**Who and why**
- A technical college's rescue team needs a tracked rescue robot for competitions and fire-service training. An operator drives it through a mock collapsed building, looks for victims and picks up small objects.
- Two robots a year. Students repair them between runs.

**Mobility**
- Stairs up to 35° with 200 mm risers; 0.25 m/s on the flat.
- Clears 35 mm debris under its belly.
- Survives a 5 g landing on one front corner.
- Dry, dusty indoor courses.

**Handling and seeing**
- Picks up 0.3 kg, up to 50 mm across, from the floor or a 0.7 m table, up to 0.8 m ahead of the robot.
- One camera looks over a 1.1 m wall; a second watches the whole robot.
- Carries the team's own network cameras (53 mm diameter, 100 mm long, M5 thread underneath) and its gas sensor (62 × 38 × 32 mm).

**Size and mass**
- Folded for transport: 1,050 × 520 × 650 mm.
- 40 kg at most, for two people to lift.

**Power and safety**
- 24 V class, 350 W, 30 minutes a run. The battery is changed between runs without taking the robot apart.
- A latching stop button on the robot cuts drive power. A separate action re-arms it.
- With power cut on a stair, the robot stays where it is, and so do its arm and whatever it holds.

**Cost and making**
- €7,000 a robot for materials, bought parts and outside work.
- Made by a small metal workshop. It has nobody to weld aluminium, and there is no budget for moulds or dies.
- Wearing parts come from ordinary dealers' stock.

---

**1. What the stair and the landing ask**

I size loads at the 40 kg limit.
- On a 35° stair the tracks hold 40 × 9.81 × sin 35° = 225 N.
- A 5 g landing is 1,960 N, perhaps all on one front corner.
- Step noses lie 200 / sin 35° = 349 mm apart. I put the axles 457 mm apart, so the flat run always spans more than one step.

**2. Front flippers only**

A 104 mm high axle cannot mount a 200 mm riser alone, so arms with their own tracks reach ahead. A second pair at the rear would help on descents. But the pieces already add up to about 34.5 kg, and another pair with its shaft and motor adds about 7 kg. That breaks the limit.

**3. Tracks from chain and hose**

A moulded belt needs a mould. Instead, each track is two strands of 415 chain with bent tabs. An aluminium channel and a length of 19 mm PVC hose are riveted across each pair of tabs. There are 55 cleats on each main track and 30 on each flipper. It takes 340 rivets a robot, which suits two robots a year and the cost aim. A student can replace one cleat on the bench.

The chains run on laser-cut 7075 sprockets with 38 teeth, and 14 at the flippers' tips. Acetal guides back the main runs, and a guide on each flipper's beam takes a stair's nose off the small idler.

**4. Track motors inside the loops**

- In a row inside the hull, two track motors, the flipper motor and the battery need 2 × 228 + 203 + 175 = 834 mm. The hull is 595 mm long.
- Side by side, the motors need 124 mm inside instead of 74. The robot grows from 469 to 519 mm, and 1 mm is left of the width limit.

So each motor lies inside its own track loop. The hull is a narrow box: two 3 mm 6061 walls screwed to 13 square cross members, with no welds.

Each track needs 225 / 2 × 0.077 m = 8.7 N m. A 70 rpm worm gear motor, geared 15 to 27, is rated at 17 N m there. Speed is 70/60 × 15/27 × 38 × 12.7 mm = 0.31 m/s. These worms can be driven backward, so each motor has a spring-applied brake, estimated at 39 N m at the track.

**5. A flipper drive that slips**

Half the robot's weight on the tips at full reach is 196 N × 0.21 m = 41 N m. An 18 N m worm motor through a 15 to 45 chain is rated at 50 N m.

That worm locks, so a blow on a tip would go straight into its teeth. A disc spring therefore clamps the large sprocket between two linings: 2 × 0.3 × 5,140 N × 0.0328 m = 101 N m. It slips at about 480 N on the tips. The angle ring sits on the shaft, so its reading survives a slip.

One 20 mm shaft carries both flippers, overhung. The landing bends it with 1,960 × 0.155 m = 304 N m at the keyways, about 565 MPa. Tempered 42CrMo4 yields at 750.

The housing bearing next to the blow sees 1,960 × 228.5 / 65 = 6.9 kN. A 6004, as in the hubs, is rated at 5.0 static and would dent. The housings therefore hold 6304s, rated at 7.8. A blow on the cleats' outer end raises the load to 1,960 × 256.5 / 65 = 7.7 kN, and the shaft's stress to about 667 MPa.

**6. An arm that folds and locks**

A single link touches the floor at only one distance. Two links cover the floor from close in to about 0.95 m from the shoulder, and fold over the hull.

With each link's estimated mass (1.8, 1.0 and 0.6 kg) placed at its far end and the payload in the jaws:
- shoulder: 9.81 × (1.8 × 0.45 + 1.0 × 0.87 + 0.9 × 1.05) = 26 N m, against 35 rated;
- elbow: 9.81 × (1.0 × 0.41 + 0.9 × 0.60) = 9 N m, against 17 rated.

A planetary motor alone gives 3 N m and needs a brake. I put a single-start worm behind it, with 50 teeth at the shoulder and 26 at the elbow. Its lead angle of 4.8° should hold the arm without power. Both joints share the motor, worm and plates; the bronze wheels are bought. A double-row bearing takes the worm's thrust, 60 N m / 0.0376 m = 1,600 N at peak. Dowels, reamed with the plates in place, keep the centre distance.

The arm turns on a crossed roller bearing under the front deck. Pins stop it at 95° each way.

Folded, the arm lies on two acetal rests: one between the turret's cheeks, under the upper arm's knuckle, and one on the upper arm, under the forearm. Without them, a 5 g landing would load the worms:
- shoulder, with all 3.4 kg taken at the elbow: 5 × 9.81 × 3.4 × 0.42 = 70 N m, against 60 at peak;
- elbow: 5 × 9.81 × (1.0 × 0.41 + 0.6 × 0.60) = 38 N m, against 30 at peak.

The controller lowers each link onto its rest, then turns the worm back by half its play, so that the rest takes the load before the teeth.

**7. Head and jaws**

Three standard servos tilt the head, pan the camera and close the jaws. Two geared fingers share 1.5 N m: 0.75 / 0.078 m = 9.6 N on each pad. At a friction of 0.5 that holds 9.6 N, against 2.9 N of payload. The pads stand parallel 56 mm apart, which suits a 50 mm object. A friction washer should hold the tilt without power.

**8. Battery, stop and cables**

350 W for half an hour is 175 Wh. A 22.2 V, 10 Ah pack holds 222 Wh. It is strapped to a printed sled that slides out backward behind four thumb screws.

The stop button drops a self-holding relay, and with it the motor contactor and the track brakes. Only the reset button arms them again.

The arm's leads bow out to the left before the turret, with over 380 mm between clips; full yaw takes 345. Track motor leads pass the wall through a grommet and are clipped level with the axles, away from the chains.

**9. Making two a year**

- Plates and sheets are laser cut, mostly from 6061; whatever is bent is 5052.
- Hubs, spacers and housings are turned; worm plates, knuckles and the arm's rests are milled.
- Cross members, standoffs and deck blocks are sawn from one 12 mm square bar.
- Both hull walls are the same piece.
- Motors, chains, bearings, servos and switchgear are bought.

**10. Order of assembly**

1. Screw each dowelled set together bare, ream it, mark it and part it.
2. Fit housing, guides and stub axle to the right wall, then cross members and track motor.
3. Push the flipper shaft through and close the hull with the left wall and the belly pan.
4. Set the slipping clutch on the bench and key it on.
5. Rivet the tracks on the bench round their sprockets, slide them on, close the drive chains, then fit the side plates.
6. Fit flipper tracks, then flippers.
7. Fit the tray with its electronics, the deck, arm and head.
8. Slide the battery in, set zeros and current limits on blocks, and test the stop.

**Service:** the belly pan comes off from below and gives access to the inner axle nuts and motor screws. The rear track axles have 13 mm of take-up, enough to remove one cleat's pitch of chain.

**11. Check against the brief**

- Folded size: met. About 872 mm over tracks and jaws, under 930 with the rear camera's lead; 469 mm over the flippers' screw heads; 519 mm to the camera, under 565 with its lead.
- Mass: to be weighed. I planned on 30 kg; the pieces add up to about 34.5.
- Stairs: torque is sufficient; grip and balance to be tested.
- Speed: met by calculation, 0.31 m/s.
- Belly clearance: met under the hull, 40 mm below the screw heads. The flipper's drive chain, over the inner ends of the left track's cleats, hangs at 32 mm: missed by 3 mm for debris that reaches in there. A 42-tooth sprocket would lift it to 36.5 mm; flipper torque and chain length must be reworked for it.
- 5 g landing: missed. The shaft holds by calculation, and the folded arm lies on its rests. The housing bearings have only 1% to spare at the cleats' outer end, so a stronger type must be chosen. Also, a cleat on a stone under its middle bends at an estimated 610 N. Before release, the carriers of tracks and flippers must get a stronger section, worked out for 1,960 N together with the chain tabs under them. Higher legs leave less hose free to grip, thicker ones take from the 4 mm between neighbours, and both draw on the 5.5 kg left under the mass limit. The model still has the weaker carriers.
- Payload and reach: met by calculation with the flippers raised. The shoulder stops with the upper arm 15° above level, so on the floor the jaws reach about 0.95 m ahead of the main tracks. The table's top, 0.8 m ahead, is √(0.8² + 0.4²) = 0.89 m from the shoulder; the arm reaches 1.05 m.
- Object size: met, 56 mm between parallel pads.
- Camera height: met, about 1.25 m. The second camera stands on a rear mast; how much of the robot it sees is to be tested.
- The team's cameras and gas sensor: met. The cameras screw on by their M5 threads; the sensor is strapped to the forearm.
- Holding without power: tracks met by calculation. To be tested: the worms of flippers, shoulder and elbow; the yaw's worm, which may see 26 × sin 35° = 15 N m with the arm out sideways, against 9 rated; head tilt, which has little margin; and the jaws, held only by servo gearing. Any that slips needs a brake, or the tilt a stronger spring.
- 24 V, 350 W, 30 minutes: met on capacity; to be tested.
- Battery change: met, by four thumb screws and a plug.
- Stop and re-arming: planned, but not complete in the model yet. Buttons and contactor are there, but the board that carries the relay is drawn bare; its circuit must be drawn before release, then tested.
- Dry, dusty courses: to be tested. Only the arm's pivot and thrust bearings and the flipper shaft's housing bearings are specified as sealed; those of hubs, flipper tips, worm drives' motor ends and the arm's turntable must be too. Chains and boards lie open and need cleaning.
- Dealers' spares: missed in part. Drive chains, bearings and hose are stock; track chain with tabs, sprockets and worm wheels must be ordered or made. Question to the team, to be answered before release: would a spare set of these, delivered with each robot and still to be priced, do instead?
- No welding, moulds or dies: met.
- Cost: not costed; the parts list must be priced against €7,000, with and without the spare set, before anything is ordered. Chain-and-hose tracks, shared worm drives and bar-stock frames serve it.

design.py (build123d, millimetres) builds the pieces and their assembly, and ends with product, the parts list, where each made piece names the folder of its shop programs. Its other words: bodies: what moves as one, the first standing still; joins: how the copies of a body hold; joints: a tree, each at 0 in the pose drawn; stops: copies that meet at the end of a range; couples: gears, screws, belts and cables; rolls: how it runs on the floor; cables: drawn only; order: each copy with the way it comes from, and how far; show: about six seconds of the product at work; along: threaded on before the wire is fixed; bends: pressed aside as the other moves; yearly: how many are made in a year; spec: the ratings, loads, sizes and flows of such a product; drives: what moves each axis; tools: tool points with their payload; tolerances: datums, sizes and fits that matter, by piece. Part 1 of 6:

FILE: design.py
"""Tracked rescue robot: two main tracks, two front flippers, a folding arm with gripper, and two cameras.

x is forward, y left, z up. The running gear is drawn in a side frame: x forward, y up from the axles, z outward from the middle.
"""

import math
from contextlib import contextmanager

from build123d import *


# Threads and screws
PITCH = {3: 0.5, 4: 0.7, 5: 0.8, 6: 1, 8: 1.25, 12: 1.75, 35: 1}
CLEAR = {3: 3.4, 4: 4.5, 5: 5.5, 6: 6.6, 8: 9, 12: 12.5}
CAP_HEAD = {3: (5.5, 2.5), 4: (7, 3), 5: (8.5, 4)}  # ISO 4762: head, key
BUTTON_HEAD = {3: (5.7, 2), 4: (7.6, 2.5), 5: (9.5, 3), 6: (10.5, 4), 8: (14, 5)}  # ISO 7380: head, key
NUT = {4: (7, 3.2), 12: (18, 10.8)}  # ISO 4032: across flats, height
LOCK_NUT = {3: (5.5, 2.4, 4), 5: (8, 4.7, 6.2)}  # ISO 10511: across flats, hexagon, height
SINK = 2.24  # ISO 10642: head over thread
RIVET_HOLE = 3.3
KEY_W, KEY_L, END_KEY_L, KEY_SUNK, KEY_TOP = 6, 20, 40, 3.5, 12.8  # DIN 6885 on a 20 mm shaft
CLIP_GROOVE, CLIP_SLOT = 11.5, 1.1  # DIN 471 on a 12 mm shaft
HUB_BEARING, TIP_BEARING, WORM_BEARING, PIVOT_BEARING = (20, 42, 12), (12, 28, 8), (8, 22, 11), (12, 21, 5)  # 6004, 6001, 30/8, 6801
PIVOT_FLANGE = (23, 1.1)
HOUSING_BEARING = (20, 52, 15)  # 6304
SLIP = 0.02  # taken off a shaft that slides into a bearing or a reamed hole
PRESS = 0.01  # taken off the seat of an outer ring; twice that on the largest, and on a dowel's
HUB_SEAT, HOUSING_SEAT = (bearing[1] - 2 * PRESS for bearing in (HUB_BEARING, HOUSING_BEARING))
TIP_SEAT, THRUST_SEAT, PIVOT_SEAT = (bearing[1] - PRESS for bearing in (TIP_BEARING, WORM_BEARING, PIVOT_BEARING))
MOUTH = 0.4  # lead-in chamfer of a fitted bore

# Chains: pitch, roller, width between the plates, plate thickness, plate height, pin, width over the pins
TRACK_CHAIN = (12.7, 7.77, 4.76, 1.1, 9.6, 3.6, 11.8)  # 415; the clip of its connecting link faces the middle of the track
DRIVE_CHAIN = (9.525, 6.35, 5.72, 1.3, 8.26, 3.28, 13.5)  # 06B-1; its clip takes 3.3 more, and faces away from the hull
TAB_HIGH, TAB_OUT = 7.5, 11  # A-1 tab on each outer link: its face over the pins, its hole from the chain's middle
TRACK_TEETH, TIP_TEETH, TRACK_LINKS, FLIPPER_LINKS = 38, 14, 110, 60
MOTOR_TEETH, DRIVE_TEETH, SWING_TEETH, DRIVE_LINKS, SWING_LINKS = 15, 27, 45, 50, 56
SPROCKET_T, DRIVE_SPROCKET_T = 4, 5
TOOTH_RELIEF = (4, 0.9)  # lead-in on both sides of the teeth: from the tips, deep
SPOKES, SPOKE_W, WINDOW_IN, WINDOW_RIM = 6, 8, 36, 10


def pitch_radius(teeth, chain):
    return chain[0] / 2 / math.sin(math.pi / teeth)


def centre_distance(teeth_1, teeth_2, links, chain):
    """The distance at which a loop of so many links lies taut."""
    distance = links * chain[0] / 3
    for _ in range(40):
        lean = math.asin((pitch_radius(teeth_1, chain) - pitch_radius(teeth_2, chain)) / distance)
        wrapped = teeth_1 * (0.5 + lean / math.pi) + teeth_2 * (0.5 - lean / math.pi)
        distance += (links - wrapped) * chain[0] / 2 - distance * math.cos(lean)
    return distance


def polar(radius, angle):
    return radius * math.cos(math.radians(angle)), radius * math.sin(math.radians(angle))


def ring_of(radius, count, start=0):
    return [polar(radius, start + 360 * k / count) for k in range(count)]


TRACK_LOOP = (TRACK_TEETH, TRACK_TEETH, TRACK_LINKS, TRACK_CHAIN)
FLIPPER_LOOP = (TRACK_TEETH, TIP_TEETH, FLIPPER_LINKS, TRACK_CHAIN)
DRIVE_LOOP = (DRIVE_TEETH, MOTOR_TEETH, DRIVE_LINKS, DRIVE_CHAIN)
SWING_LOOP = (SWING_TEETH, MOTOR_TEETH, SWING_LINKS, DRIVE_CHAIN)

# Cleats
HOSE_D, HOSE_WALL = 19, 2
TRACK_CARRIER, FLIPPER_CARRIER, CARRIER_T = (21, 10), (20, 7), 1  # width and height; a track's bears 610 N on a stone under its middle, and gives way at 1100
CLEAT_WASHER, CLEAT_HOLE = (5.9, 10, 4.3), 6  # inside the hose: neck, flange, height
RIVET_GRIP = TRACK_CHAIN[3] + CARRIER_T + CLEAT_WASHER[2]
TRACK_W, FLIPPER_W = 115, 56
TRACK_MID, FLIPPER_MID = 102.5, 196  # from the robot's middle
TRACK_STRANDS, FLIPPER_STRANDS = 73, 16  # between the two chains of a track
INNER_CHAIN, OUTER_CHAIN = TRACK_MID - TRACK_STRANDS / 2, TRACK_MID + TRACK_STRANDS / 2
DRIVE_PLANE, SWING_PLANE = 52, 50  # the drive chains' pins pass 3 from the screw heads on the wall

# Axles
AXLE_Z = pitch_radius(TRACK_TEETH, TRACK_CHAIN) + TAB_HIGH + CARRIER_T + HOSE_D
FRONT_X = centre_distance(*TRACK_LOOP) / 2
REAR_X = -FRONT_X
TRACK_MOTOR_X = REAR_X + centre_distance(*DRIVE_LOOP)
SWING_MOTOR_X = FRONT_X - centre_distance(*SWING_LOOP)
FLIPPER_L = centre_distance(*FLIPPER_LOOP)
FLIPPER_ANGLE = 7.5 * 360 / TRACK_TEETH  # above forward: seven and a half teeth
KEY_ANGLE = FLIPPER_ANGLE + 90

# Hull, between the tracks
HULL_OUT, WALL_T, SKIN_T, BAR = 40, 3, 1.5, 12
HULL_IN = HULL_OUT - WALL_T
HULL_BACK, HULL_NOSE, HULL_FLOOR, NOSE_SLOPE = -290, 305, -62, 55
TRAY_LEVEL, DECK_LEVEL, HULL_STEP = 114, 100, 57
PAN_W = 2 * HULL_IN - 0.6
BAR_INSET, ACROSS_BAR, BAR_THREAD = SKIN_T + BAR / 2, (-14, 14), 11
FLOOR_BARS = [(x, HULL_FLOOR + BAR_INSET) for x in range(-240, 226, 93)]
NOSE_BAR = (HULL_NOSE - BAR_INSET, 45)
BACK_BARS = [(HULL_BACK + BAR_INSET, y) for y in (HULL_FLOOR + BAR_INSET, 104)]
TRAY_BARS = [(x, TRAY_LEVEL - BAR / 2) for x in (-244, 35)]
DECK_BARS = [(x, DECK_LEVEL - BAR / 2) for x in (66, HULL_NOSE - BAR_INSET)]
CROSS_BARS = [*FLOOR_BARS, NOSE_BAR, *BACK_BARS, *TRAY_BARS, *DECK_BARS]
WALL_WINDOWS = [(-167, -19, 78, 50), (-52, 74, 40, 44), (-13, -2, 38, 84), (46, 18, 32, 124), (88, 65, 28, 32), (166, -34, 44, 20), (200, 63, 130, 32)]  # middle and size; none beside the battery
WINDOW_R = 8
GROMMET_X = -10
WALL_GROMMET, WALL_GROMMET_D = (GROMMET_X, 64), 20
WALL_CLIP_X = 18  # holds a track motor's leads level with the axles, far under the chain

# Battery, on a sled that slides out backward over the rear axle
BATTERY, BATTERY_X, MAT_T, STRAP_W, STRAP_T, STRAP_PITCH = (175, 58, 65), -167, 2, 20, 1.5, 90
RAIL, RAIL_X, RAIL_LEVEL, RAIL_SCREWS, RAIL_SCREW_Y = (204, 16, 5), -178, 14, 180, 4.5
RAIL_GROOVE, RAIL_GROOVE_Y = (3.4, 3), 9.4  # width and depth; its lower side
SLED_T, SLED_W, SLED_TAIL, SLED_LEVEL = 3, 69, 8, RAIL_LEVEL + RAIL_GROOVE_Y
SLED_GRIP, SLED_WINDOW = (20, 44), (56, 36)
SLED_ROOM, SLED_SIDE, SLED_END, SLED_RIM = (178, 60), 1.5, 3, 36  # walls round the pack, higher than every screw head beside it
SLED_NOTCH = (30, 14)  # for the pack's plug: wide, deep

# Side plate and what carries it
PLATE_Z, PLATE_T, PLATE_HALF, PLATE_BACK, PLATE_FORK = 158, 2, 63, 12, 40
PERF_PITCH, PERF_ROWS = 18, ((0, 10), (32, 10), (-32, 10), (51, 7), (-51, 7))  # height, hole
STANDOFF_X, STANDOFF_Y = 115, 54
STANDOFFS = [(x, y) for x in (-STANDOFF_X, STANDOFF_X) for y in (-STANDOFF_Y, STANDOFF_Y)]
STANDOFF_L = PLATE_Z - HULL_OUT
GUIDE_L, GUIDE_W, GUIDE_T, GUIDE_RAMP, GUIDE_SINK = 330, 14, 12, 45, 0.3
GUIDE_FLANGE, GUIDE_LEAD, GUIDE_SCREWS = (310, 4, 17), 60, range(-135, 136, 90)  # one on each side of a track keeps its ground run in line
GUIDE_LAND, GUIDE_REBATE = 2.4, 2  # the chain's plates bear on the flange's land, and its pins pass in the rebate
GUIDE_FACE, GUIDE_EDGE = STANDOFF_Y + BAR / 2 + GUIDE_T, 5.5  # from the axles; from a chain's middle to its flange
GUIDES = (INNER_CHAIN - GUIDE_EDGE + GUIDE_W / 2, OUTER_CHAIN + GUIDE_EDGE - GUIDE_W / 2)
TOP_GUIDE_L, TOP_GUIDE_W = 260, 12  # carries the slack run
TAKE_UP, TRACK_TAKE_UP = 4, 13  # slots each way; backward, a track's allow for a whole cleat's pitch
LUG_X, LUG_L, LUG_SCREWS = REAR_X - 49, 26, 16  # lugs of the tension screws
TUG_W, TUG_T, TUG_NOSE, TUG_TAIL, AXLE_WASHER = 20, 10, 12, 30, (24, 13, 2.5)
COLLAR_D, TUG_STACK, AXLE_THREAD, STUD_L = 26, TUG_T + AXLE_WASHER[2], 12, 29
AXLE_WAIST, AXLE_SEAT, AXLE_TAPER = 14, 14, 8  # the stub axle is relieved between its two seats

# Hubs
SPIGOT_D, FLANGE_D, FLANGE_L, WAIST_D, HUB_BORE = 48, 70, 8, 42, 36
HUB_BOLTS = ring_of(30, 4, 45)
REAR_HUB, FRONT_HUB, OUTER_SEAT = (46.5, 145.3), (62, 206), 48
FLOAT, END_PLAY = 0.2, 0.5  # along an axis: between turned faces, and where plate, tube or bent sheet lies in the stack
HOUSING_L, HOUSING_FLANGE, HOUSING_D, HOUSING_FLANGE_D, HOUSING_BORE = 18, 7, 58, 80, 44
HOUSING_BOLTS = ring_of(35, 4, 45)
SLEEVE_L = FRONT_HUB[0] - HULL_OUT - FLOAT
SHORT_SPACER = FLIPPER_STRANDS - SPROCKET_T
LONG_SPACER = FLIPPER_MID - FLIPPER_STRANDS / 2 - OUTER_CHAIN - SPROCKET_T
SPACER_D, DISTANCE_D, SHAFT_COLLAR_D, COLLAR_NOSE, NOSE_D = 10, 25, 32, 4, 27
DISTANCE_BORE, DISTANCE_COLLAR = 21, (34.6, 3)  # two collars keep a distance tube centred until its shaft is in
HUB_STUD_L, HUB_STUD_END = 85, 213
DRIVE_SPACER = INNER_CHAIN - DRIVE_PLANE - (SPROCKET_T + DRIVE_SPROCKET_T) / 2
ENCODER_POST, ENCODER_SCREWS = 18, [(FRONT_X - 43, y) for y in (-14, 14)]

# Torque limiter in the swing hub, z from the wall
# A disc spring clamps the sprocket between two linings. It slips at 100 N m, which is 480 N on the flippers' tips and 34 N m at the gearbox
LINING, SWING_FLANGE_T, SWING_SPIGOT, SWING_BUSH_D, PRESSURE_T = (78, 53.2, 1), 3, 50, 53, 2
LIMITER_DISC, LIMITER_FITTED = (71, 36, 2), 2.65  # DIN 2093 C, 4.6 high when free
LOCK_RING, LOCK_RING_NOTCH = (45, 35, 3.2), (5, 2)  # M35 x 1
SWING_FACE = SWING_PLANE - HULL_OUT - DRIVE_SPROCKET_T / 2 - LINING[2]
PRESSURE_Z = SWING_FACE + DRIVE_SPROCKET_T + 2 * LINING[2]
SWING_SHOULDER, LOCK_RING_Z = PRESSURE_Z - END_PLAY, PRESSURE_Z + PRESSURE_T + LIMITER_FITTED
PRESSURE_PINS = ring_of(21, 3)  # the pressure plate slides on them, and turns with the hub

# Large worm gear motors
BIG_BOLTS = [polar(36, a) for a in (-90, 0, 90)]
BIG_SHAFT, BIG_SHAFT_L, BIG_CAN_Y, BIG_CAN_Z, BIG_END = 15, 30, 26, -32, 160
BRAKE_D, BRAKE_L = 46, 25  # on the tail of each track motor
MOTOR_SPACER_D, MOTOR_SPACER_L = 12, 36.5

# Flipper
BLADE_R, BLADE_END, BLADE_TIP_W, BLADE_T, BLADE_SCREWS = 60, 203, 55, 2, (50, 134)
BLADE_Z = FLIPPER_MID + FLIPPER_W / 2 - BLADE_T
BEAM_R, BEAM_TIP_W, BEAM_T, BEAM_EYE, BEAM_WINDOW, BEAM_WINDOWS = 30, 40, 8, 25, 26, (69, 112)  # behind the plate
BEAM_Z = SHAFT_HALF = BLADE_Z - BEAM_T
BOSS_Z = FRONT_HUB[1] - OUTER_SEAT + HUB_BEARING[2] + FLOAT
BOSS_D, BOSS_L, BOSS_FLANGE, BOSS_BOLT_R = 32, BEAM_Z - BOSS_Z, (49, 7), 19.5
BOSS_SCREWS, BOSS_DOWELS, BOSS_SINK = ring_of(BOSS_BOLT_R, 4, 45), ring_of(BOSS_BOLT_R, 2, 90), 0.2
SHAFT_LEAD, END_KEY_Z, SWING_KEY_Z, END_THREAD, END_WASHER = 0.4, 192, 51, 17, (24, 8.4, 2)
TENSIONER_W, TENSIONER_T, TENSIONER_BACK, TENSIONER_AHEAD, TENSIONER_SCREWS = 26, 6, 44, 18, (31, 19)
TIP_SPIGOT, TIP_FLANGE, TIP_BOLT_R, TIP_BORE, TIP_SHOULDER = 32, 44, 19, 24, 16  # ISO 606 allows a flange of 44.9
TIP_HUB_L = FLIPPER_STRANDS + SPROCKET_T
TIP_AXLE_OUT = FLIPPER_W / 2 - TIP_HUB_L / 2  # from the tensioner to the hub
RUN_LEAN = math.degrees(math.asin((pitch_radius(TRACK_TEETH, TRACK_CHAIN) - pitch_radius(TIP_TEETH, TRACK_CHAIN)) / FLIPPER_L))
SLIDE_T, SLIDE_CLEAR, SLIDE_HORN, SLIDE_WALL = 30, (82, 37), 2, 6  # the guide behind both runs; clear: radii round the large and the small sprockets
SLIDE_WINDOWS, SLIDE_CORNER, SLIDE_EYES, SLIDE_EYE = ((95, 125), (131, 160)), 8.5, [(84, y) for y in (-40, 40)], 12  # windows: from, to
SLIDE_SCREWS, SLIDE_THREAD = [(x, way * y) for x, y in ((88, 16), (167, 11)) for way in (-1, 1)], 14

# Arm yaw
DECK_T, YAW_X = 5, 250
DECK_Z = AXLE_Z + DECK_LEVEL
SLEW, SLEW_INNER, SLEW_OUTER = (20, 70, 12), ring_of(14, 6), ring_of(28.5, 6, 30)  # RU42
MODULE, YAW_TEETH, PINION_TEETH, YAW_FACE, BACKLASH = 1.5, 54, 18, 8, 0.15
PINION_X = YAW_X - MODULE * (YAW_TEETH + PINION_TEETH) / 2
YAW_HUB_D, YAW_TEETH_Z, YAW_TOP, YAW_PILOT = 37, 11.5, 20.5, 3  # heights over the deck's underside
PINION_HUB_D, PINION_Z, PINION_SCREW_Z = 20, 1.5, 7.5
YAW_MOTOR_SCREWS = [(x, y) for x in (-35, 13) for y in (-15, 15)]
DECK_BLOCK_X, DECK_BLOCK_L, DECK_BLOCK_TOP, DECK_BLOCK_SIDE = 198, 44, (-16, 16), (-7, 7)  # one in each wall holds the deck down close behind the slewing ring
DECK_WINDOW_X, DECK_WINDOW = 113, (66, 48)
YAW_STUB, YAW_STUB_L, YAW_TAB_ARM, YAW_TAB_TURN = 12, 24, 42, 45  # the gear turns a potentiometer under the deck
YAW_RANGE, YAW_STOP_R, YAW_STOP, YAW_STOP_Z = 95, 33, (6, 10), 6  # a pin under the gear meets two in the deck
YAW_STOPS = [polar(YAW_STOP_R, way * (YAW_RANGE + 2 * math.degrees(math.asin(YAW_STOP[0] / 2 / YAW_STOP_R)))) for way in (-1, 1)]
SMALL_SHAFT, SMALL_FLAT = 8, 3  # shaft of the small gear motors, and its flat from the axis

# Worm drives of shoulder and elbow, x from the middle of the worm toward its thrust bearing
WORM_D, WORM_FROM, WORM_TO, WORM_NECK, WORM_NECK_X = 18, -18, 11, 14, -22
WORM_COLLAR, WORM_START, WORM_COLLAR_X, WORM_SCREW_X, WORM_SHOULDER = 16, -37, -29.5, -25.5, 12
LEAD_ANGLE = math.degrees(math.asin(MODULE / WORM_D))
LEAD = math.pi * MODULE / math.cos(math.radians(LEAD_ANGLE))
WORM_ROOT = WORM_D / 2 - 1.25 * MODULE
WORM_GAP = LEAD / 2 + 0.1 - 2.5 * MODULE * math.tan(math.radians(20))  # width of the groove's floor
SHOULDER_TEETH, ELBOW_TEETH, WHEEL_FACE, WHEEL_RIM = 50, 26, 12, 2  # rim: over the pitch circle, beside the throat
SHOULDER_DOWEL, ELBOW_DOWEL, DOWEL_D = 28, 12, 5
DOWEL_SEAT = DOWEL_D - 2 * PRESS
SHOULDER_CENTRES, ELBOW_CENTRES = ((WORM_D + teeth * LEAD / math.pi) / 2 for teeth in (SHOULDER_TEETH, ELBOW_TEETH))
SHOULDER_SHIFT = 7  # the shoulder's worm stands ahead of its wheel
BLOCK_W, BLOCK_T, THRUST_T, BLOCK_LOW, BLOCK_HIGH = 45.9, 10, 13, -18, 13.5  # the plates fill the upper arm's width
BLOCK_SCREW, BLOCK_DOWELS, BLOCK_DOWEL_D, BLOCK_DOWEL_IN = -7, (-14, 0), 4, 5  # the dowels set the worm's distance from its wheel
KEEPER, KEEPER_T, WORM_WASHER = 28, 2, (12, 4.3, 1)
MOTOR_FACE_X, THRUST_X, MOTOR_BOSS, MOTOR_BOLTS = -40, 16, 22, ring_of(14, 4, 45)
BLOCK_HOLES = [(x + BLOCK_T / 2, BLOCK_SCREW) for x in (MOTOR_FACE_X, THRUST_X)]
BLOCK_PINS = [(x, y) for x, _ in BLOCK_HOLES for y in BLOCK_DOWELS]
KNUCKLE_W, KNUCKLE_H, KNUCKLE_L, KNUCKLE_SLOT, KNUCKLE_GRUB, KNUCKLE_BOSS = 42, 21, 92, 43, 14, 14.5
KNUCKLE_SCREWS = [(x, z) for x in (54, 82) for z in (-11, 11)]
NUT_BLOCK_X, NUT_BLOCK_L, NUT_BLOCK_W, NUT_BLOCK_T = 68, 44, 45.6, 10
PIN_HEAD, PIN_TAIL, PIN_BORE, PIN_BORE_D, PIN_FLAT = (14.5, 1.5), 10, 14, 6.1, (5, 6)  # flat: from the axis, width
POT_POST, POT_ARM, POT_TAB, POT_TAB_T, POT_LUG = 15, 22, (24, 12), 2, -7.8  # tab: across its eye and its arm

# Turret
SHOULDER_AHEAD, SHOULDER_Z, CHEEK_T = 80, 304, 5
BASE_L, BASE_T, BASE_SCREWS, BASE_DOWELS = 80, 10, (-22, 0, 22), (-33, 33)  # the dowels take the arm's moment: 455 N each at the peak
BASE_Y = DECK_Z + YAW_TOP + BASE_T / 2 - SHOULDER_Z
CHEEK_BACK, CHEEK_FRONT, CHEEK_TOP, CHEEK_EYE = -138, 36, -1, 17
CHEEK_WINDOW_AT, CHEEK_WINDOW = (-62, -44), (44, 40)
SHOULDER_REST, SHOULDER_REST_LOW, SHOULDER_REST_SCREWS = (-60, -46), -22, [(-53, y) for y in (-17, -7)]  # between the cheeks, in front of their cover
COVER_L, COVER_LEG, COVER_SCREWS = 76, 24, [(x, CHEEK_TOP - 15) for x in (-126, -74)]

# Arm: x along each link from its axis, y toward its tube
TUBE_W, UPPER_H, FORE_H, TUBE_WALL = 50, 25, 30, 2
UPPER_SLOPE, FORE_SLOPE = 15, 11.5
UPPER_L, UPPER_START, CUTAWAY_FROM, WORM_OVER_MID = 448, 40, 290, 8
UPPER_MID, FORE_MID = KNUCKLE_H / 2 + UPPER_H / 2, KNUCKLE_H / 2 + FORE_H / 2
UPPER_END = UPPER_L + THRUST_X + BLOCK_T
ELBOW_REST, ELBOW_REST_W, ELBOW_REST_SEAT, ELBOW_REST_SCREWS = (222, 238), 40, 7, [(230, z) for z in (-12, 12)]  # on the upper arm; seat: of its screws' heads, over the tube
WORM_Y = UPPER_MID + WORM_OVER_MID
ELBOW_BOLT, ELBOW_PLATE_BACK, ELBOW_PLATE_TOP = (-8, -10), -15, 16  # from the worm's middle; over the axis
FORE_START, FORE_END = 30, 362
SENSOR_BOX, SENSOR_BOX_X, FORE_TIE_X, UPPER_TIE_X = (62, 38, 32), 320, 296, 322
LOOM_TIE_X, LEAD_TIE_X = 96, 354
CLIP_Y, UPPER_CLIPS, FORE_CLIPS, TURRET_CLIP = 17, (135, 260, 365), (120, 175), (-95, -54)  # on the far side
WRIST_BOARD, WRIST_BOARD_X, WRIST_BOARD_POST, WRIST_BOARD_HOLES, PILOT_HOLE = (72, 28), 309, 5, [(-32, 0), (32, 0)], 2.3  # on the far side
WRIST_PLUGS = {"Tilt": (-21, 6), "Pan": (-8, 6), "Grip": (5, 6), "Servo supply": (20, 6), "Thermometer": (-20, -8), "Signals": (-1, -8)}
PLUG_PITCH, PLUG_WIRE = 3.96, 2.6  # JST VH, and the thickest wire that goes into one here

# Standard servo: output on z, underside of the ears on z = 0
SERVO, SERVO_NOSE, SERVO_BELOW, SERVO_EAR_T, HORN_TOP = (40.4, 20), 10.1, 26.7, 2.5, 16.6
SERVO_MID = SERVO_NOSE - SERVO[0] / 2
EAR_PLACES, EAR_HOLES = [(SERVO_MID + x, 0) for x in (-24.75, 24.75)], [(0, y) for y in (-5, 5)]
SERVO_HOLES = [(x, y) for x, _ in EAR_PLACES for _, y in EAR_HOLES]
NUT_PLATE = (8, 18, 5)  # takes both screws of an ear, where no spanner has room
HORN_HOLES = ring_of(7, 4, 45)

# Wrist and head: x forward from the tilt axis, y up
TILT_X, TILT_Y, WRIST_T, WRIST_BACK, WRIST_H = 412, 24, 5, 328, 34
WRIST_SCREWS, SERVO_POST = [(x, FORE_MID) for x in (336, 353)], 30
WRIST_IN = TUBE_W / 2 - TUBE_WALL - WRIST_T
SHEET_T = BEND_R = 2
HEAD_IN = SERVO_POST + HORN_TOP - WRIST_IN  # half the width inside the head frame
HEAD_EYE, HEAD_TOP, HEAD_BACK, HEAD_FRONT, HEAD_LOW = 14, 22, 18, 78, -14
SLEEVE_BORE, SLEEVE_JOURNAL, SLEEVE_COLLAR, SLEEVE_FLANGE_T = 5.2, 8, 14, 2
FRICTION_WASHER, THRUST_WASHER, SLEEVE_WASHER = (22, 8.2, 1), (16, 8.4, 1.6), (10, 5.3, 1)  # the tilt's friction brake
DISC, DISC_FITTED, DISCS = (16, 8.2, 0.6), 0.75, 3  # DIN 2093 B, 1.05 high when free
TILT_MODULE, TILT_TEETH, SERVO_TEETH, TILT_FACE, TILT_BACKLASH = 1, 42, 24, 5, 0.1  # the head's 150 degrees are 263 of the servo's 270
TILT_SERVO_X = -TILT_MODULE * (TILT_TEETH + SERVO_TEETH) / 2
TILT_POSTS, TILT_GEAR_SCREWS = [(TILT_SERVO_X + x, y) for x, y in SERVO_HOLES], ring_of(9.5, 4, 45)
TILT_AXLE_D, TILT_SPIGOT, TILT_RECESS, TILT_THREAD = 12, 10, 3, 10
TILT_AXLE_L = 2 * WRIST_IN + WRIST_T  # from the wrist plate to the gear
TILT_BUSH_L, TILT_BUSH_FLANGE, STAY_W = 11, (11, 1.5), 20
PAN_X = 58
PALM_TOP, PALM_BACK, PALM_FRONT, PALM_FLANGE_END, PALM_FLANGE = -16.5, 40, 130, 68, 22
PALM_RIVETS = [(x, -4) for x in (46, 62)]
FINGER_X, FINGER_MODULE, FINGER_TEETH, FINGER_T, FINGER_L = 108, 2, 14, 5, 113
FINGER_Z = FINGER_MODULE * FINGER_TEETH / 2
FINGER_KNEE, JAW_GAP, JAW_L, JAW_H, JAW_W, JAW_SCREWS = 38, 56, 70, 20, 12, (66, 96)
PAD_H, PAD_T = 6, 4
JAW_IN = JAW_GAP / 2 + PAD_T - FINGER_Z  # from the finger's pivot
TIES_ON_JAW = (47, 54, 108)
POST_D, POST_JOURNAL, POST_L, POSTS = 10, 6, 22, [(FINGER_X, FINGER_Z), (FINGER_X - 23, FINGER_Z)]
PALM_COVER = (79, 130, 60)  # from, to, width
PROBE_X, PROBE_Z, PROBE_SCREWS = 94, 17, (-21, 2.5)
FORK_L, FORK_W, FORK_H, FORK_PIVOT = 36, SERVO_POST + 2 * SHEET_T, 16, 10
SEAT_L, SEAT_OVER, SEAT_LUG, SEAT_SKIRT, SEAT_LOW, CAMERA_DIP = 76, 10, 24, 9, -7, 9  # the dip keeps the camera's lead off the sensor box when the head tilts up
CAMERA_AXIS, CAMERA_TAIL, CAMERA_FACE = 27, -48, 52

# Tray and mast
TRAY_Z = AXLE_Z + TRAY_LEVEL
TRAY_FRONT, TRAY_HALF, TRAY_RIM, TRAY_BACK_H, TRAY_RIM_FROM = 55, 135, 20, 52, -178
MAST, MAST_WALL, MAST_FOOT, MAST_TOP = (20, 40), 2, 5, 156  # section; heights over the tray's underside
MAST_AT = (HULL_BACK + SHEET_T + MAST[0] / 2, -TRAY_HALF + 2 * SHEET_T + MAST[1] / 2)
MAST_RIVETS = [(MAST_AT[1] + y, z) for y in (-10, 10) for z in (16, 42)]
BRACE_W, BRACE_KNEE, BRACE_FOOT, BRACE_SEAT = 24, -172, -64, (-250, -182, 32)  # seat: from, to, width
BRACE_RIVETS = [(MAST_AT[0], MAST_TOP - 8), (MAST_AT[0], MAST_TOP - 20), (BRACE_FOOT - 8, 12), (BRACE_FOOT - 19, 12)]
BRACE_TIE_X = -177
STAND_AT, STAND_H, REAR_CAMERA_TURN, REAR_CAMERA_DIP = (-216, -117), 58, 12, 12
TRAY_GROMMET, TRAY_GROMMET_D = (GROMMET_X, 4), 30
BATTERY_GROMMET, BATTERY_GROMMET_D = (-264, 0), 20
EARTH_AT = (-38, 11)  # the frame's earthing screw, in the right rim
LOOM_POST, YAW_LOOP = (20, 0), 105  # holds the arm's cables before their yaw loop, which bows out so far to the left
BOARD, BOARD_T, BOARD_AT, BOARD_POST = (140, 96), 1.6, (-40, -76), 25
PLUGS = {  # on the board
    "Supply": (-61, 27), "Motor supply": (-61, 10), "Coil": (-61, -7), "Stop": (-61, -24),
    "Right driver": (-52, 41), "Left driver": (-38, 41), "Flipper driver": (-24, 41),
    "Right encoder": (-7, 41), "Left encoder": (10, 41), "Flipper encoder": (27, 41), "Yaw angle": (44, 41),
    "Yaw motor": (61, 24), "Shoulder motor": (61, 0), "Elbow motor": (61, -24),
    "Shoulder angle": (50, -41), "Elbow angle": (36, -41), "Head": (14, -41),
    "Right brake": (-8, -41), "Left brake": (-20, -41), "Radio": (-36, -41), "Reset": (-51, -41),
}
BOARD_HOLES = [(x, y) for x in (-65, 65) for y in (-43, 43)]
ISOLATOR_AT, PANEL_HOLE = (30, 29), 22.3  # in the back wall
STOP_AT, RESET_AT = (-264, 74), (-264, 113)  # facing up, well inside the outline of the tracks
SHELF_Y, SHELF_FOOT, SHELF_TOP, SHELF_FRONT = (54, 129), 24, 62, -243  # carries both buttons
SHELF_RIVETS = [(y, z) for y in (62, 121) for z in (31, 45)]
UNITS = {  # on the tray: places (x, y, turn), distance between the two screws
    "Access point": ([(-222, -20, 90)], 90),
    "Contactor": ([(-140, -84, 90)], 56),
    "Motor driver": ([(-150, 0, 0), (-150, 88, 180), (-75, 88, 180)], 40),
    "Converter": ([(-226, -116, 0), (10, 100, 0)], 44),
    "Fuse holder": ([(-264, -57, -90)], 50),
    "Fuse block": ([(-208, 94, 90)], 56),
}
UNIT_SCREWS = {name: [(x + u, y + v) for x, y, turn in places for u, v in ring_of(apart / 2, 2, turn)] for name, (places, apart) in UNITS.items()}

# Bought parts and units, as sold
CLIP_T, STANDOFF_STUD, TIE_T, BATTERY_PLUG = 1, 6, 1, (20, 20, 10)
DOWEL_L, BOSS_DOWEL_L, BLOCK_DOWEL_L, PLATE_DOWEL_L = 40, 14, 10, 14
SLEW_ROLLERS, SLEW_SINK = 41.2, (6.5, 3.3)
MOTOR_SPROCKET = (5.3, 34, 25)  # tooth width, hub, length
BIG_THREAD, BIG_KEY, BIG_KEY_TOP, BIG_KEY_Z, SHAFT_INSIDE, SMALL_THREAD, UNIT_THREAD = 15, 5, 9.5, 18, 12, 7, 8
YAW_BOX, YAW_BOX_END, YAW_CAN, YAW_SHAFT = (58, 40, 33), 18, (31.5, 62), (15, 12)  # shaft: length, flat
ARM_MOTOR_D, ARM_GEARBOX_L, ARM_CAN_L, ARM_TAGS, ARM_SHAFT = 36, 39.5, 57, 13, (20, 15)
SERVO_ABOVE, SERVO_EARS, SPLINE, HORN_D, HORN_T = 10, 54.5, 5.9, 20, 2.5
SPLINE_TEETH, SPLINE_DEPTH, SPLINE_TOP, SPLINE_THREAD = 25, 0.25, 15.4, 6.5
POT_BUSH, POT_SHAFT, POT_SHAFT_L, POT_FLAT, POT_LUGS = 7, 6, 20, 1.5, 17.5
ENCODER, READER, READER_SINK = (51, 10, 33, 18), (25, 35), 3.2  # ring: rim, its width, hub, length
CAMERA_D, LED_RING, LENS_D, STAND_NECK, STAND_STUD = 53, 32, 10, 14, 6
LENS_BEZEL, CAMERA_SEAM, CAMERA_GLAND = 17, (12, 0.6), (9, 7, 6)  # seam of the front cap: from the face, width; gland: root, tip, length
SENSOR_PLUG, PROBE = (24, 16, 14), (18, -30, 20, 15)  # thermometer: diameter, back, front, axis under its feet
SENSOR_PORT = (10, 5, 6)  # where the network lead enters the sensor box: height, diameter, depth
ACCESS_POINT, NETWORK_PORTS = (145, 30, 145), (-48, -28, -8, 12)
CONTACTOR, CONTACTOR_STUD, DRIVER, CONVERTER, FUSE_HOLDER = (52, 78), 13, (56, 50, 36), (54, 26, 18), (64, 26, 26)
FUSE_BLOCK, FUSE_WAYS = (70, 44, 22), [-12 + 7 * k for k in range(7)]
LOOM_CLIP, LEAD_CLIP, CLIP_WALL, CLIP_W, CLIP_FOOT = 16, 10, 1.2, 10, 5.5  # P-clips: bores; foot: from the screw to the bore
SWITCH_THREAD, SWITCH_STEM, SWITCH_DEPTH = 22, 14, 47
WALL_GROMMET_SIZE, TRAY_GROMMET_SIZE, BATTERY_GROMMET_SIZE = (WALL_GROMMET_D, 15, 24, WALL_T), (TRAY_GROMMET_D, 24, 37, SHEET_T), (BATTERY_GROMMET_D, 15, 24, SHEET_T)

# Drawing helpers

ON_FLOOR = (Align.CENTER, Align.CENTER, Align.MIN)
X, Y, Z = Vector(1, 0, 0), Vector(0, 1, 0), Vector(0, 0, 1)


def facing(point, way):
    """A place at a point with its z along a direction."""
    return Location(Plane(point, z_dir=way))


def section(*corners):
    """Half the section of a round piece, from (diameter, z) corners."""
    with BuildSketch(Plane.XZ) as half:
        with BuildLine():
            Polyline([(d / 2, z) for d, z in corners], close=True)
        make_face()
    return half.sketch


def holes(points, diameter):
    """Round holes in the sketch that is being drawn."""
    with Locations(*points):
        Circle(diameter / 2, mode=Mode.SUBTRACT)


def slots(points, diameter, back=TAKE_UP):
    """Slots along x for tensioning, in the sketch that is being drawn."""
    with Locations(*[(x + (TAKE_UP - back) / 2, y) for x, y in points]):
        SlotCenterToCenter(TAKE_UP + back, diameter, mode=Mode.SUBTRACT)


def window(middle, size):
    """A lightening window in the sketch that is being drawn."""
    with Locations(middle):
        RectangleRounded(*size, WINDOW_R, mode=Mode.SUBTRACT)


def bore(places, diameter, depth):
    """Flat-ended holes, from each place down its z."""
    with Locations(*places):
        Cylinder(diameter / 2, depth, align=(Align.CENTER, Align.CENTER, Align.MAX), mode=Mode.SUBTRACT)


def mouths(diameter, top=None, bottom=None, at=(0, 0)):
    """Lead-in chamfers of a bore along z."""
    with Locations(*[facing((*at, z), way) for z, way in ((top, Z), (bottom, -Z)) if z is not None]):
        Cone(diameter / 2, diameter / 2 + MOUTH, MOUTH, align=(Align.CENTER, Align.CENTER, Align.MAX), mode=Mode.SUBTRACT)


def tap_drill(thread, depth):
    """Diameter and depth of the drilled hole under a blind thread."""
    return round(thread - PITCH[thread], 1), depth + 3 * PITCH[thread]


def blind_hole(places, diameter, depth):
    bore(places, diameter, depth)
    with Locations(*[place * Pos(0, 0, -depth) * Rot(180, 0, 0) for place in places]):
        Cone(diameter / 2, 0, 0.3 * diameter, align=ON_FLOOR, mode=Mode.SUBTRACT)


def blind_thread(places, thread, depth):
    bore(places, thread, depth)
    blind_hole(places, *tap_drill(thread, depth))


def hex_socket(top, across, depth):
    with BuildSketch(Plane.XY.offset(top - depth)) as socket:
        RegularPolygon(across / 2, 6, major_radius=False)
    extrude(socket.sketch, depth, mode=Mode.SUBTRACT)


def keyway(length, keys=1):
    """The keyways of a hub on the flipper shaft, the first toward +x."""
    with PolarLocations(0, keys):
        Box(KEY_TOP, KEY_W, length, align=(Align.MIN, Align.CENTER, Align.MIN), mode=Mode.SUBTRACT)


def bent_strip(plane, corners, thickness):
    """The section of a bent sheet: corners along the middle of its thickness."""
    with BuildSketch(plane) as strip:
        with BuildLine():
            FilletPolyline(*corners, radius=BEND_R + thickness / 2)
        trace(line_width=thickness)
    return strip.sketch


def toothed(tips, gap, teeth, turn):
    """A disc with a ring of gaps, a tooth pointing along +x before the turn."""
    with BuildSketch() as outline:
        Circle(tips)
        with PolarLocations(0, teeth, turn + 180 / teeth):
            add(gap, mode=Mode.SUBTRACT)
    return outline.sketch


def sprocket_tips(teeth, chain):
    return pitch_radius(teeth, chain) + (1.02 * chain[0] - chain[1]) / 2


def sprocket_outline(teeth, chain, turn=0):
    """ISO 606 teeth."""
    pitch, roller = chain[:2]
    radius, seat, flank, span = pitch_radius(teeth, chain), 0.505 * roller + 0.1, 0.12 * roller * (teeth + 2), 70 - 45 / teeth
    tips = sprocket_tips(teeth, chain)
    seat_end, centre = (Vector(radius, 0) + Vector(polar(r, 180 - span)) for r in (seat, seat + flank))
    flank_end = centre + Vector(polar(flank, math.degrees(0.42 * pitch / flank) - span))
    with BuildSketch() as gap:
        with BuildLine():
            ThreePointArc(seat_end, (radius - seat, 0), (seat_end.X, -seat_end.Y))
            rise = RadiusArc(seat_end, flank_end, -flank)
            mirror(rise, Plane.XZ)
            Polyline(flank_end, (tips + 2, 0), (flank_end.X, -flank_end.Y))
        make_face()
    return toothed(tips, gap.sketch, teeth, turn)


def tooth_gap(module, teeth, backlash, tips, shift=0):
    """The gap on +x between involute teeth of 20 degrees, cut so much further out."""
    radius = module * teeth / 2
    base, root = radius * math.cos(math.radians(20)), radius - 1.25 * module + shift

    def half_gap(r):
        unwound = [math.tan(a) - a for a in (math.acos(min(base / at, 1)) for at in (radius, r))]
        return math.degrees((math.pi * module / 2 + backlash - 2 * shift * math.tan(math.radians(20))) / (2 * radius) - unwound[0] + unwound[1])

    foot = max(base, root + 0.25 * module)
    flank = [polar(r, half_gap(r)) for r in (foot, (foot + tips) / 2, tips + 0.05)]
    floor = polar(root, half_gap(foot) - math.degrees(0.15 * module / root))
    with BuildSketch() as gap:
        with BuildLine():
            Polyline((floor[0], 0), floor, flank[0])
            ThreePointArc(flank)
            Line(flank[2], (tips + module, 0))
            mirror(about=Plane.XZ)
        make_face()
    return gap.sketch


def gear_outline(module, teeth, backlash, turn=0, addendum=1):
    tips = module * (teeth / 2 + addendum)
    return toothed(tips, tooth_gap(module, teeth, backlash, tips), teeth, turn)


def link_places(teeth_1, teeth_2, links, chain):
    """The middle of each link, its y pointing out of the loop. Sprocket 1 is at the origin, sprocket 2 on +x."""
    r1, r2, distance = pitch_radius(teeth_1, chain), pitch_radius(teeth_2, chain), centre_distance(teeth_1, teeth_2, links, chain)
    leaves = 90 - math.degrees(math.asin((r1 - r2) / distance))
    wrap, run = teeth_2 * leaves / 360, distance * math.sin(math.radians(leaves)) / chain[0]
    pins = []
    for step in (k + 0.5 for k in range(links // 2)):
        if step < wrap:
            pins.append(X * distance + Vector(polar(r2, step * 360 / teeth_2)))
        elif step < wrap + run:
            pins.append(X * distance + Vector(polar(r2, leaves)) + Vector(polar((step - wrap) * chain[0], leaves + 90)))
        else:
            pins.append(Vector(polar(r1, leaves + (step - wrap - run) * 360 / teeth_1)))
    pins += [Vector(p.X, -p.Y) for p in pins[::-1]]
    return [Location((p + q) / 2, (0, 0, math.degrees(math.atan2(p.Y - q.Y, p.X - q.X)))) for p, q in zip(pins[-1:] + pins, pins)]


# Hull

RAIL_HOLES = [(x, RAIL_SCREW_Y) for x in (-RAIL_SCREWS / 2, RAIL_SCREWS / 2)]
WALL_CLIP = (WALL_CLIP_X, -LEAD_CLIP / 2 - CLIP_FOOT)


def make_hull_wall():
    with BuildPart() as wall:
        with BuildSketch() as flat:
            Polygon((HULL_BACK, HULL_FLOOR), (HULL_NOSE - NOSE_SLOPE, HULL_FLOOR), (HULL_NOSE, HULL_FLOOR + NOSE_SLOPE), (HULL_NOSE, DECK_LEVEL),
                    (HULL_STEP, DECK_LEVEL), (HULL_STEP, TRAY_LEVEL), (HULL_BACK, TRAY_LEVEL), align=None)
            fillet(flat.vertices(), 1)
            holes(CROSS_BARS + STANDOFFS + [(FRONT_X + x, y) for x, y in HOUSING_BOLTS], CLEAR[5])
            holes([(LUG_X, y) for y in (-LUG_SCREWS / 2, LUG_SCREWS / 2)], CLEAR[4])
            holes([WALL_CLIP, *((RAIL_X + x, RAIL_LEVEL + y) for x, y in RAIL_HOLES)], CLEAR[4])
            holes([(DECK_BLOCK_X + x, DECK_LEVEL - BAR / 2) for x in DECK_BLOCK_SIDE], CLEAR[4])
            holes(ENCODER_SCREWS, CLEAR[3])
            holes([(FRONT_X, 0)], HOUSING_D + 0.2)
            holes([WALL_GROMMET], WALL_GROMMET_D)
            slots([(SWING_MOTOR_X - x, y) for x, y in BIG_BOLTS], CLEAR[6])  # the motors slide to tension their chains
            slots([(SWING_MOTOR_X, 0)], BIG_SHAFT + 3)
            slots([(TRACK_MOTOR_X + x, y) for x, y in BIG_BOLTS], CLEAR[6], TRACK_TAKE_UP)
            slots([(REAR_X, 0)], CLEAR[AXLE_THREAD], TRACK_TAKE_UP)
            for x, y, *size in WALL_WINDOWS:
                window((x, y), size)
        extrude(amount=WALL_T)
    return wall.part


def square_bar(length, across):
    """A bar along z with M5 in both ends and M4 right through along y."""
    with BuildPart() as bar:
        Box(BAR, BAR, length, align=ON_FLOOR)
        blind_thread([facing((0, 0, 0), -Z), facing((0, 0, length), Z)], 5, BAR_THREAD)
        bore([facing((0, BAR / 2, z), Y) for z in across], 4, BAR)
    return bar.part


CROSS_HOLES = [HULL_IN + y for y in ACROSS_BAR]
GUIDE_HOLES = [z - HULL_OUT for z in GUIDES]


def make_cross_member():
    return square_bar(2 * HULL_IN, CROSS_HOLES)


def make_standoff():
    return square_bar(STANDOFF_L, GUIDE_HOLES)


def make_belly_pan():
    floor, nose = HULL_FLOOR + SKIN_T / 2, HULL_NOSE - SKIN_T / 2
    with BuildPart() as pan:
        extrude(bent_strip(Plane.XY, [(HULL_BACK + 2 * BAR_INSET + 1, floor), (nose - NOSE_SLOPE, floor), (nose, floor + NOSE_SLOPE), (nose, DECK_LEVEL - 0.5)], SKIN_T), PAN_W / 2, both=True)
        bore([facing((x, HULL_FLOOR, z), -Y) for x, _ in FLOOR_BARS for z in ACROSS_BAR], CLEAR[4], SKIN_T)
        bore([facing((HULL_NOSE, NOSE_BAR[1], z), X) for z in ACROSS_BAR], CLEAR[4], SKIN_T)
    return pan.part


def make_battery_door():
    with BuildPart() as door:
        with BuildSketch():
            with Locations((0, (HULL_FLOOR + TRAY_LEVEL) / 2 - 0.25)):
                RectangleRounded(PAN_W, TRAY_LEVEL - HULL_FLOOR - 0.5, 2)
            holes([(x, y) for x in ACROSS_BAR for _, y in BACK_BARS], CLEAR[4])
        extrude(amount=SKIN_T)
    return door.part


def make_battery_rail():
    """z = 0 lies on the hull wall."""
    with BuildPart() as rail:
        Box(*RAIL, align=(Align.CENTER, Align.MIN, Align.MIN))
        with Locations((0, RAIL_GROOVE_Y, RAIL[2])):
            Box(RAIL[0], *RAIL_GROOVE, align=(Align.CENTER, Align.MIN, Align.MAX), mode=Mode.SUBTRACT)
        bore([facing((x, y, RAIL[2]), Z) for x, y in RAIL_HOLES], 4, RAIL[2])
    return rail.part


def make_battery_sled():
    """A tray whose walls keep the pack off the screws beside it. The shoulders of its tail stand between the ends of the rails and the door."""
    back, front = RAIL_X - RAIL[0] / 2, BATTERY_X + SLED_ROOM[0] / 2 + SLED_END
    with BuildPart() as sled:
        with BuildSketch() as flat:
            with Locations(((back + front) / 2, 0)):
                Rectangle(front - back, SLED_W)
            with Locations((back - SLED_TAIL / 2, 0)):
                Rectangle(SLED_TAIL, PAN_W)
            fillet(flat.vertices().filter_by(lambda corner: abs(corner.X - back) > 1), 3)
            window((back + SLED_GRIP[0] / 2 - 2, 0), SLED_GRIP)  # for two fingers
            window((BATTERY_X, 0), SLED_WINDOW)
            with Locations((BATTERY_X, 0)):
                with GridLocations(STRAP_PITCH, BATTERY[1] + STRAP_T - 1, 2, 2):
                    Rectangle(STRAP_W + 2, 2 * STRAP_T, mode=Mode.SUBTRACT)
        extrude(amount=SLED_T)
        with BuildSketch(Plane.XY.offset(SLED_T)):
            with Locations((BATTERY_X, 0)):
                RectangleRounded(SLED_ROOM[0] + 2 * SLED_END, SLED_ROOM[1] + 2 * SLED_SIDE, 4)
                RectangleRounded(*SLED_ROOM, 3, mode=Mode.SUBTRACT)
                with GridLocations(STRAP_PITCH, 0, 2, 1):
                    Rectangle(STRAP_W + 2, SLED_W, mode=Mode.SUBTRACT)
        extrude(amount=SLED_RIM)
        with Locations((BATTERY_X - SLED_ROOM[0] / 2, 0, SLED_T + SLED_RIM)):
            Box(3 * SLED_END, *SLED_NOTCH, align=(Align.CENTER, Align.CENTER, Align.MAX), mode=Mode.SUBTRACT)
    return sled.part


def make_battery_mat():
    with BuildPart() as mat:
        with BuildSketch():
            RectangleRounded(*BATTERY[:2], 3)
        extrude(amount=MAT_T)
    return mat.part


def perforations():
    """Centre and diameter of each lightening hole of the side plate, clear of its screws and slots."""
    rear = REAR_X - PLATE_BACK
    found = [((rear + k * PERF_PITCH, y), d) for y, d in PERF_ROWS for k in range(round((FRONT_X - rear) / PERF_PITCH))]
    found += [((rear + x, y), d) for r, d in PERF_ROWS[1::2] for steps in [round(math.pi * r / PERF_PITCH)] for x, y in (polar(r, 90 + 180 * k / steps) for k in range(1, steps))]
    taken = [((FRONT_X, 0), PLATE_FORK + 4), ((REAR_X, 0), 20), ((LUG_X, 0), 12), *((place, 7) for place in STANDOFFS)]
    return [(centre, d) for centre, d in found if all(math.dist(centre, place) > room + d / 2 for place, room in taken)]


def make_side_plate():
    with BuildPart() as plate:
        with BuildSketch() as flat:
            with Locations((REAR_X - PLATE_BACK, 0)):
                Circle(PLATE_HALF)
                Rectangle(FRONT_X - REAR_X + PLATE_BACK, 2 * PLATE_HALF, align=(Align.MIN, Align.CENTER))
            holes([(FRONT_X, 0)], 2 * PLATE_FORK)  # round the front hub
            fillet(flat.vertices().group_by(Axis.X)[-1], 5)
            slots([(REAR_X, 0)], CLEAR[AXLE_THREAD], TRACK_TAKE_UP)
            holes(STANDOFFS, CLEAR[5])
            holes([(LUG_X, y) for y in (-LUG_SCREWS / 2, LUG_SCREWS / 2)], CLEAR[4])
            for size in {d for _, d in PERF_ROWS}:
                holes([centre for centre, d in perforations() if d == size], size)
        extrude(amount=PLATE_T)
    return plate.part


def guide_strip(length, wide):
    """The chain slides on z = 0. The ends are ramped."""
    ramp = GUIDE_T * math.tan(math.radians(GUIDE_RAMP)) / 2
    with BuildPart() as strip:
        with BuildSketch(Plane.XZ):
            Polygon((ramp - length / 2, 0), (-ramp - length / 2, -GUIDE_T), (ramp + length / 2, -GUIDE_T), (length / 2 - ramp, 0), align=None)
        extrude(amount=wide / 2, both=True)
        with GridLocations(2 * STANDOFF_X, 0, 2, 1):
            CounterSinkHole(CLEAR[4] / 2, 4 * SINK / 2 + GUIDE_SINK, counter_sink_angle=90)
    return strip.part


def make_chain_guide():
    with BuildPart() as guide:
        add(guide_strip(GUIDE_L, GUIDE_W))
        bore([facing((x, GUIDE_W / 2, -GUIDE_T / 2), Y) for x in GUIDE_SCREWS], 4, GUIDE_W)
    return guide.part

def make_guide_flange():
    """y = 0 lies on the guide's side. The ends are bevelled to lead the chain in."""
    length, thick, high = GUIDE_FLANGE
    lead = thick * math.tan(math.radians(GUIDE_LEAD)) / 2
    with BuildPart() as flange:
        with BuildSketch(Plane.XY.offset(-GUIDE_T)):
            Polygon((lead - length / 2, 0), (length / 2 - lead, 0), (length / 2 + lead, thick), (-lead - length / 2, thick), align=None)
        extrude(amount=high)
        with Locations((0, 0, GUIDE_LAND)):
            Box(GUIDE_L, GUIDE_REBATE, high, align=(Align.CENTER, Align.MIN, Align.MIN), mode=Mode.SUBTRACT)
        bore([facing((x, thick, -GUIDE_T / 2), Y) for x in GUIDE_SCREWS], CLEAR[4], thick)
    return flange.part


def make_top_guide():
    return guide_strip(TOP_GUIDE_L, TOP_GUIDE_W)


def make_tension_lug():
    with BuildPart() as lug:
        Box(BAR, LUG_L, BAR, align=ON_FLOOR)
        bore([facing((0, y, BAR), Z) for y in (-LUG_SCREWS / 2, LUG_SCREWS / 2)], 4, BAR)
        bore([facing((BAR / 2, 0, TUG_T / 2), X)], CLEAR[5], BAR)
    return lug.part


# Running gear

AXLE_SHOULDER, AXLE_L, THREAD_RELIEF = REAR_HUB[0] - HULL_OUT, PLATE_Z - TUG_STACK - HULL_OUT, (9.4, 3.5)


def make_stub_axle():
    seat, (neck, relief) = HUB_BEARING[0] - SLIP, THREAD_RELIEF
    inner = [(0, -STUD_L), (neck, -STUD_L), (AXLE_THREAD, 1.3 - STUD_L), (AXLE_THREAD, -2 * relief), (neck, -2 * relief), (neck, -relief), (AXLE_THREAD, -relief), (AXLE_THREAD, 0)]
    first, second = AXLE_SHOULDER + AXLE_SEAT, AXLE_L - AXLE_SEAT
    waist = [(seat, first), (AXLE_WAIST, first + AXLE_TAPER), (AXLE_WAIST, second - AXLE_TAPER), (seat, second)]
    with BuildPart() as axle:
        revolve(section(*inner, (COLLAR_D, 0), (COLLAR_D, AXLE_SHOULDER), (seat, AXLE_SHOULDER), *waist, (seat, AXLE_L - 1), (seat - 2, AXLE_L),
                        *((d, AXLE_L - z) for d, z in inner[::-1])), Axis.Z)
    return axle.part


def sleeve(outside, inside, length):
    with BuildPart() as tube:
        Cylinder(outside / 2, length, align=ON_FLOOR)
        Hole(inside / 2)
        chamfer(tube.edges().filter_by(GeomType.CIRCLE).group_by(SortBy.RADIUS)[-1], 0.3)
    return tube.part


def make_axle_tug():
    with BuildPart() as tug:
        with Locations((-TUG_TAIL, 0, 0)):
            Box(TUG_TAIL + TUG_NOSE, TUG_W, TUG_T, align=(Align.MIN, Align.CENTER, Align.MIN))
        Hole(CLEAR[AXLE_THREAD] / 2, TUG_T)
        bore([facing((-TUG_TAIL, 0, TUG_T / 2), -X)], 5, TUG_TAIL)
    return tug.part


def make_shaft_collar():
    """Its two noses touch only the inner rings of the bearings beside it."""
    half = [(HUB_BEARING[0], MOUTH), (HUB_BEARING[0] + 2 * MOUTH, 0), (NOSE_D, 0), (NOSE_D, COLLAR_NOSE), (SHAFT_COLLAR_D, COLLAR_NOSE)]
    with BuildPart() as collar:
        revolve(section(*half, *((d, SLEEVE_L - z) for d, z in half[::-1])), Axis.Z)
        bore([facing((SHAFT_COLLAR_D / 2, 0, SLEEVE_L / 2), X)], 5, SHAFT_COLLAR_D / 2)
    return collar.part


def distance_tube(length):
    collar, wide = DISTANCE_COLLAR
    half = [(DISTANCE_BORE, MOUTH), (DISTANCE_BORE + 2 * MOUTH, 0), (DISTANCE_D, 0), (DISTANCE_D, wide), (collar, wide), (collar, 2 * wide), (DISTANCE_D, 2 * wide)]
    with BuildPart() as tube:
        revolve(section(*half, *((d, length - z) for d, z in half[::-1])), Axis.Z)
    return tube.part


def make_rear_distance_tube():
    return distance_tube(REAR_HUB[1] - REAR_HUB[0] - 2 * HUB_BEARING[2])


def make_front_distance_tube():
    return distance_tube(FRONT_HUB[1] - FRONT_HUB[0] - HUB_BEARING[2] - OUTER_SEAT)


def make_motor_spacer():
    return sleeve(MOTOR_SPACER_D, CLEAR[6], MOTOR_SPACER_L)


def make_short_spacer():
    return sleeve(SPACER_D, CLEAR[5], SHORT_SPACER)


def make_drive_spacer():
    return sleeve(SPACER_D, CLEAR[5], DRIVE_SPACER)


def make_long_spacer():
    return sleeve(SPACER_D, CLEAR[5], LONG_SPACER)


def hub_flanges(ends):
    """Where the two sprockets of the main track bear, from the hub's inner end."""
    return INNER_CHAIN + SPROCKET_T / 2 - ends[0], OUTER_CHAIN - SPROCKET_T / 2 - ends[0]


def track_hub(ends, outer_seat):
    length, (first, second), seat, wide = ends[1] - ends[0], hub_flanges(ends), HUB_SEAT, HUB_BEARING[2]
    mouth = length - outer_seat + wide  # of the outer seat; beyond it the bore is eased
    eased = [(seat + 1, length)] * (outer_seat > wide)
    with BuildPart() as hub:
        revolve(section((seat + 1, 0), (SPIGOT_D - 1, 0), (SPIGOT_D, 0.5), (SPIGOT_D, first), (FLANGE_D, first), (FLANGE_D, first + FLANGE_L), (WAIST_D, first + FLANGE_L),
                        (WAIST_D, second - FLANGE_L), (FLANGE_D, second - FLANGE_L), (FLANGE_D, second), (SPIGOT_D, second), (SPIGOT_D, length - 0.5), (SPIGOT_D - 1, length), *eased,
                        (seat + 1, mouth), (seat, mouth - 0.5), (seat, mouth - wide), (HUB_BORE, mouth - wide), (HUB_BORE, wide), (seat, wide), (seat, 0.5)), Axis.Z)
        bore([facing((x, y, second), Z) for x, y in HUB_BOLTS], 5, second - first)
    return hub.part


def make_rear_hub():
    return track_hub(REAR_HUB, HUB_BEARING[2])


def make_front_hub():
    return track_hub(FRONT_HUB, OUTER_SEAT)


def make_bearing_housing():
    seat, wide = HOUSING_SEAT, HOUSING_BEARING[2]
    wall, flange = HOUSING_L - WALL_T, HOUSING_L - WALL_T - HOUSING_FLANGE
    with BuildPart() as housing:
        revolve(section((HOUSING_BORE, 0), (HOUSING_D, 0), (HOUSING_D, flange), (HOUSING_FLANGE_D, flange), (HOUSING_FLANGE_D, wall), (HOUSING_D, wall), (HOUSING_D, HOUSING_L - 0.5), (HOUSING_D - 1, HOUSING_L),
                        (seat + 1, HOUSING_L), (seat, HOUSING_L - 0.5), (seat, HOUSING_L - wide), (HOUSING_BORE, HOUSING_L - wide)), Axis.Z)
        bore([facing((x, y, wall), Z) for x, y in HOUSING_BOLTS], 5, HOUSING_FLANGE)
    return housing.part


PRESSURE_PIN_Z = PRESSURE_Z + PRESSURE_T - BLOCK_DOWEL_L


def make_swing_hub():
    back, thread_d, end = SWING_FACE - SWING_FLANGE_T, LOCK_RING[1], LOCK_RING_Z + LOCK_RING[2]
    with BuildPart() as hub:
        revolve(section((HUB_BEARING[0], 0), (NOSE_D, 0), (NOSE_D, 1), (SPIGOT_D - 1, 1), (SPIGOT_D, 1.5), (SPIGOT_D, back), (LINING[0], back), (LINING[0], SWING_FACE),
                        (SWING_SPIGOT, SWING_FACE), (SWING_SPIGOT, SWING_SHOULDER - MOUTH), (SWING_SPIGOT - 2 * MOUTH, SWING_SHOULDER), (thread_d, SWING_SHOULDER), (thread_d, end - MOUTH),
                        (thread_d - 2 * MOUTH, end), (NOSE_D, end), (NOSE_D, SLEEVE_L), (HUB_BEARING[0], SLEEVE_L)), Axis.Z)
        mouths(HUB_BEARING[0], bottom=0)
        keyway(SLEEVE_L, 2)
        with Locations(*PRESSURE_PINS):
            Hole(BLOCK_DOWEL_D / 2 - PRESS, SLEEVE_L)
    return hub.part


def make_swing_bush():
    """It centres the sprocket and both linings."""
    inside, length = SWING_SPIGOT + 0.1, SWING_SHOULDER - SWING_FACE
    with BuildPart() as bush:
        revolve(section((inside, 0), (SWING_BUSH_D, 0), (SWING_BUSH_D, length - 0.2), (SWING_BUSH_D - 0.4, length), (inside, length)), Axis.Z)
    return bush.part


def make_pressure_plate():
    with BuildPart() as plate:
        with BuildSketch():
            Circle(LINING[0] / 2)
            holes([(0, 0)], LOCK_RING[1] + 0.4)
            holes(PRESSURE_PINS, BLOCK_DOWEL_D + 0.1)
        extrude(amount=PRESSURE_T)
    return plate.part
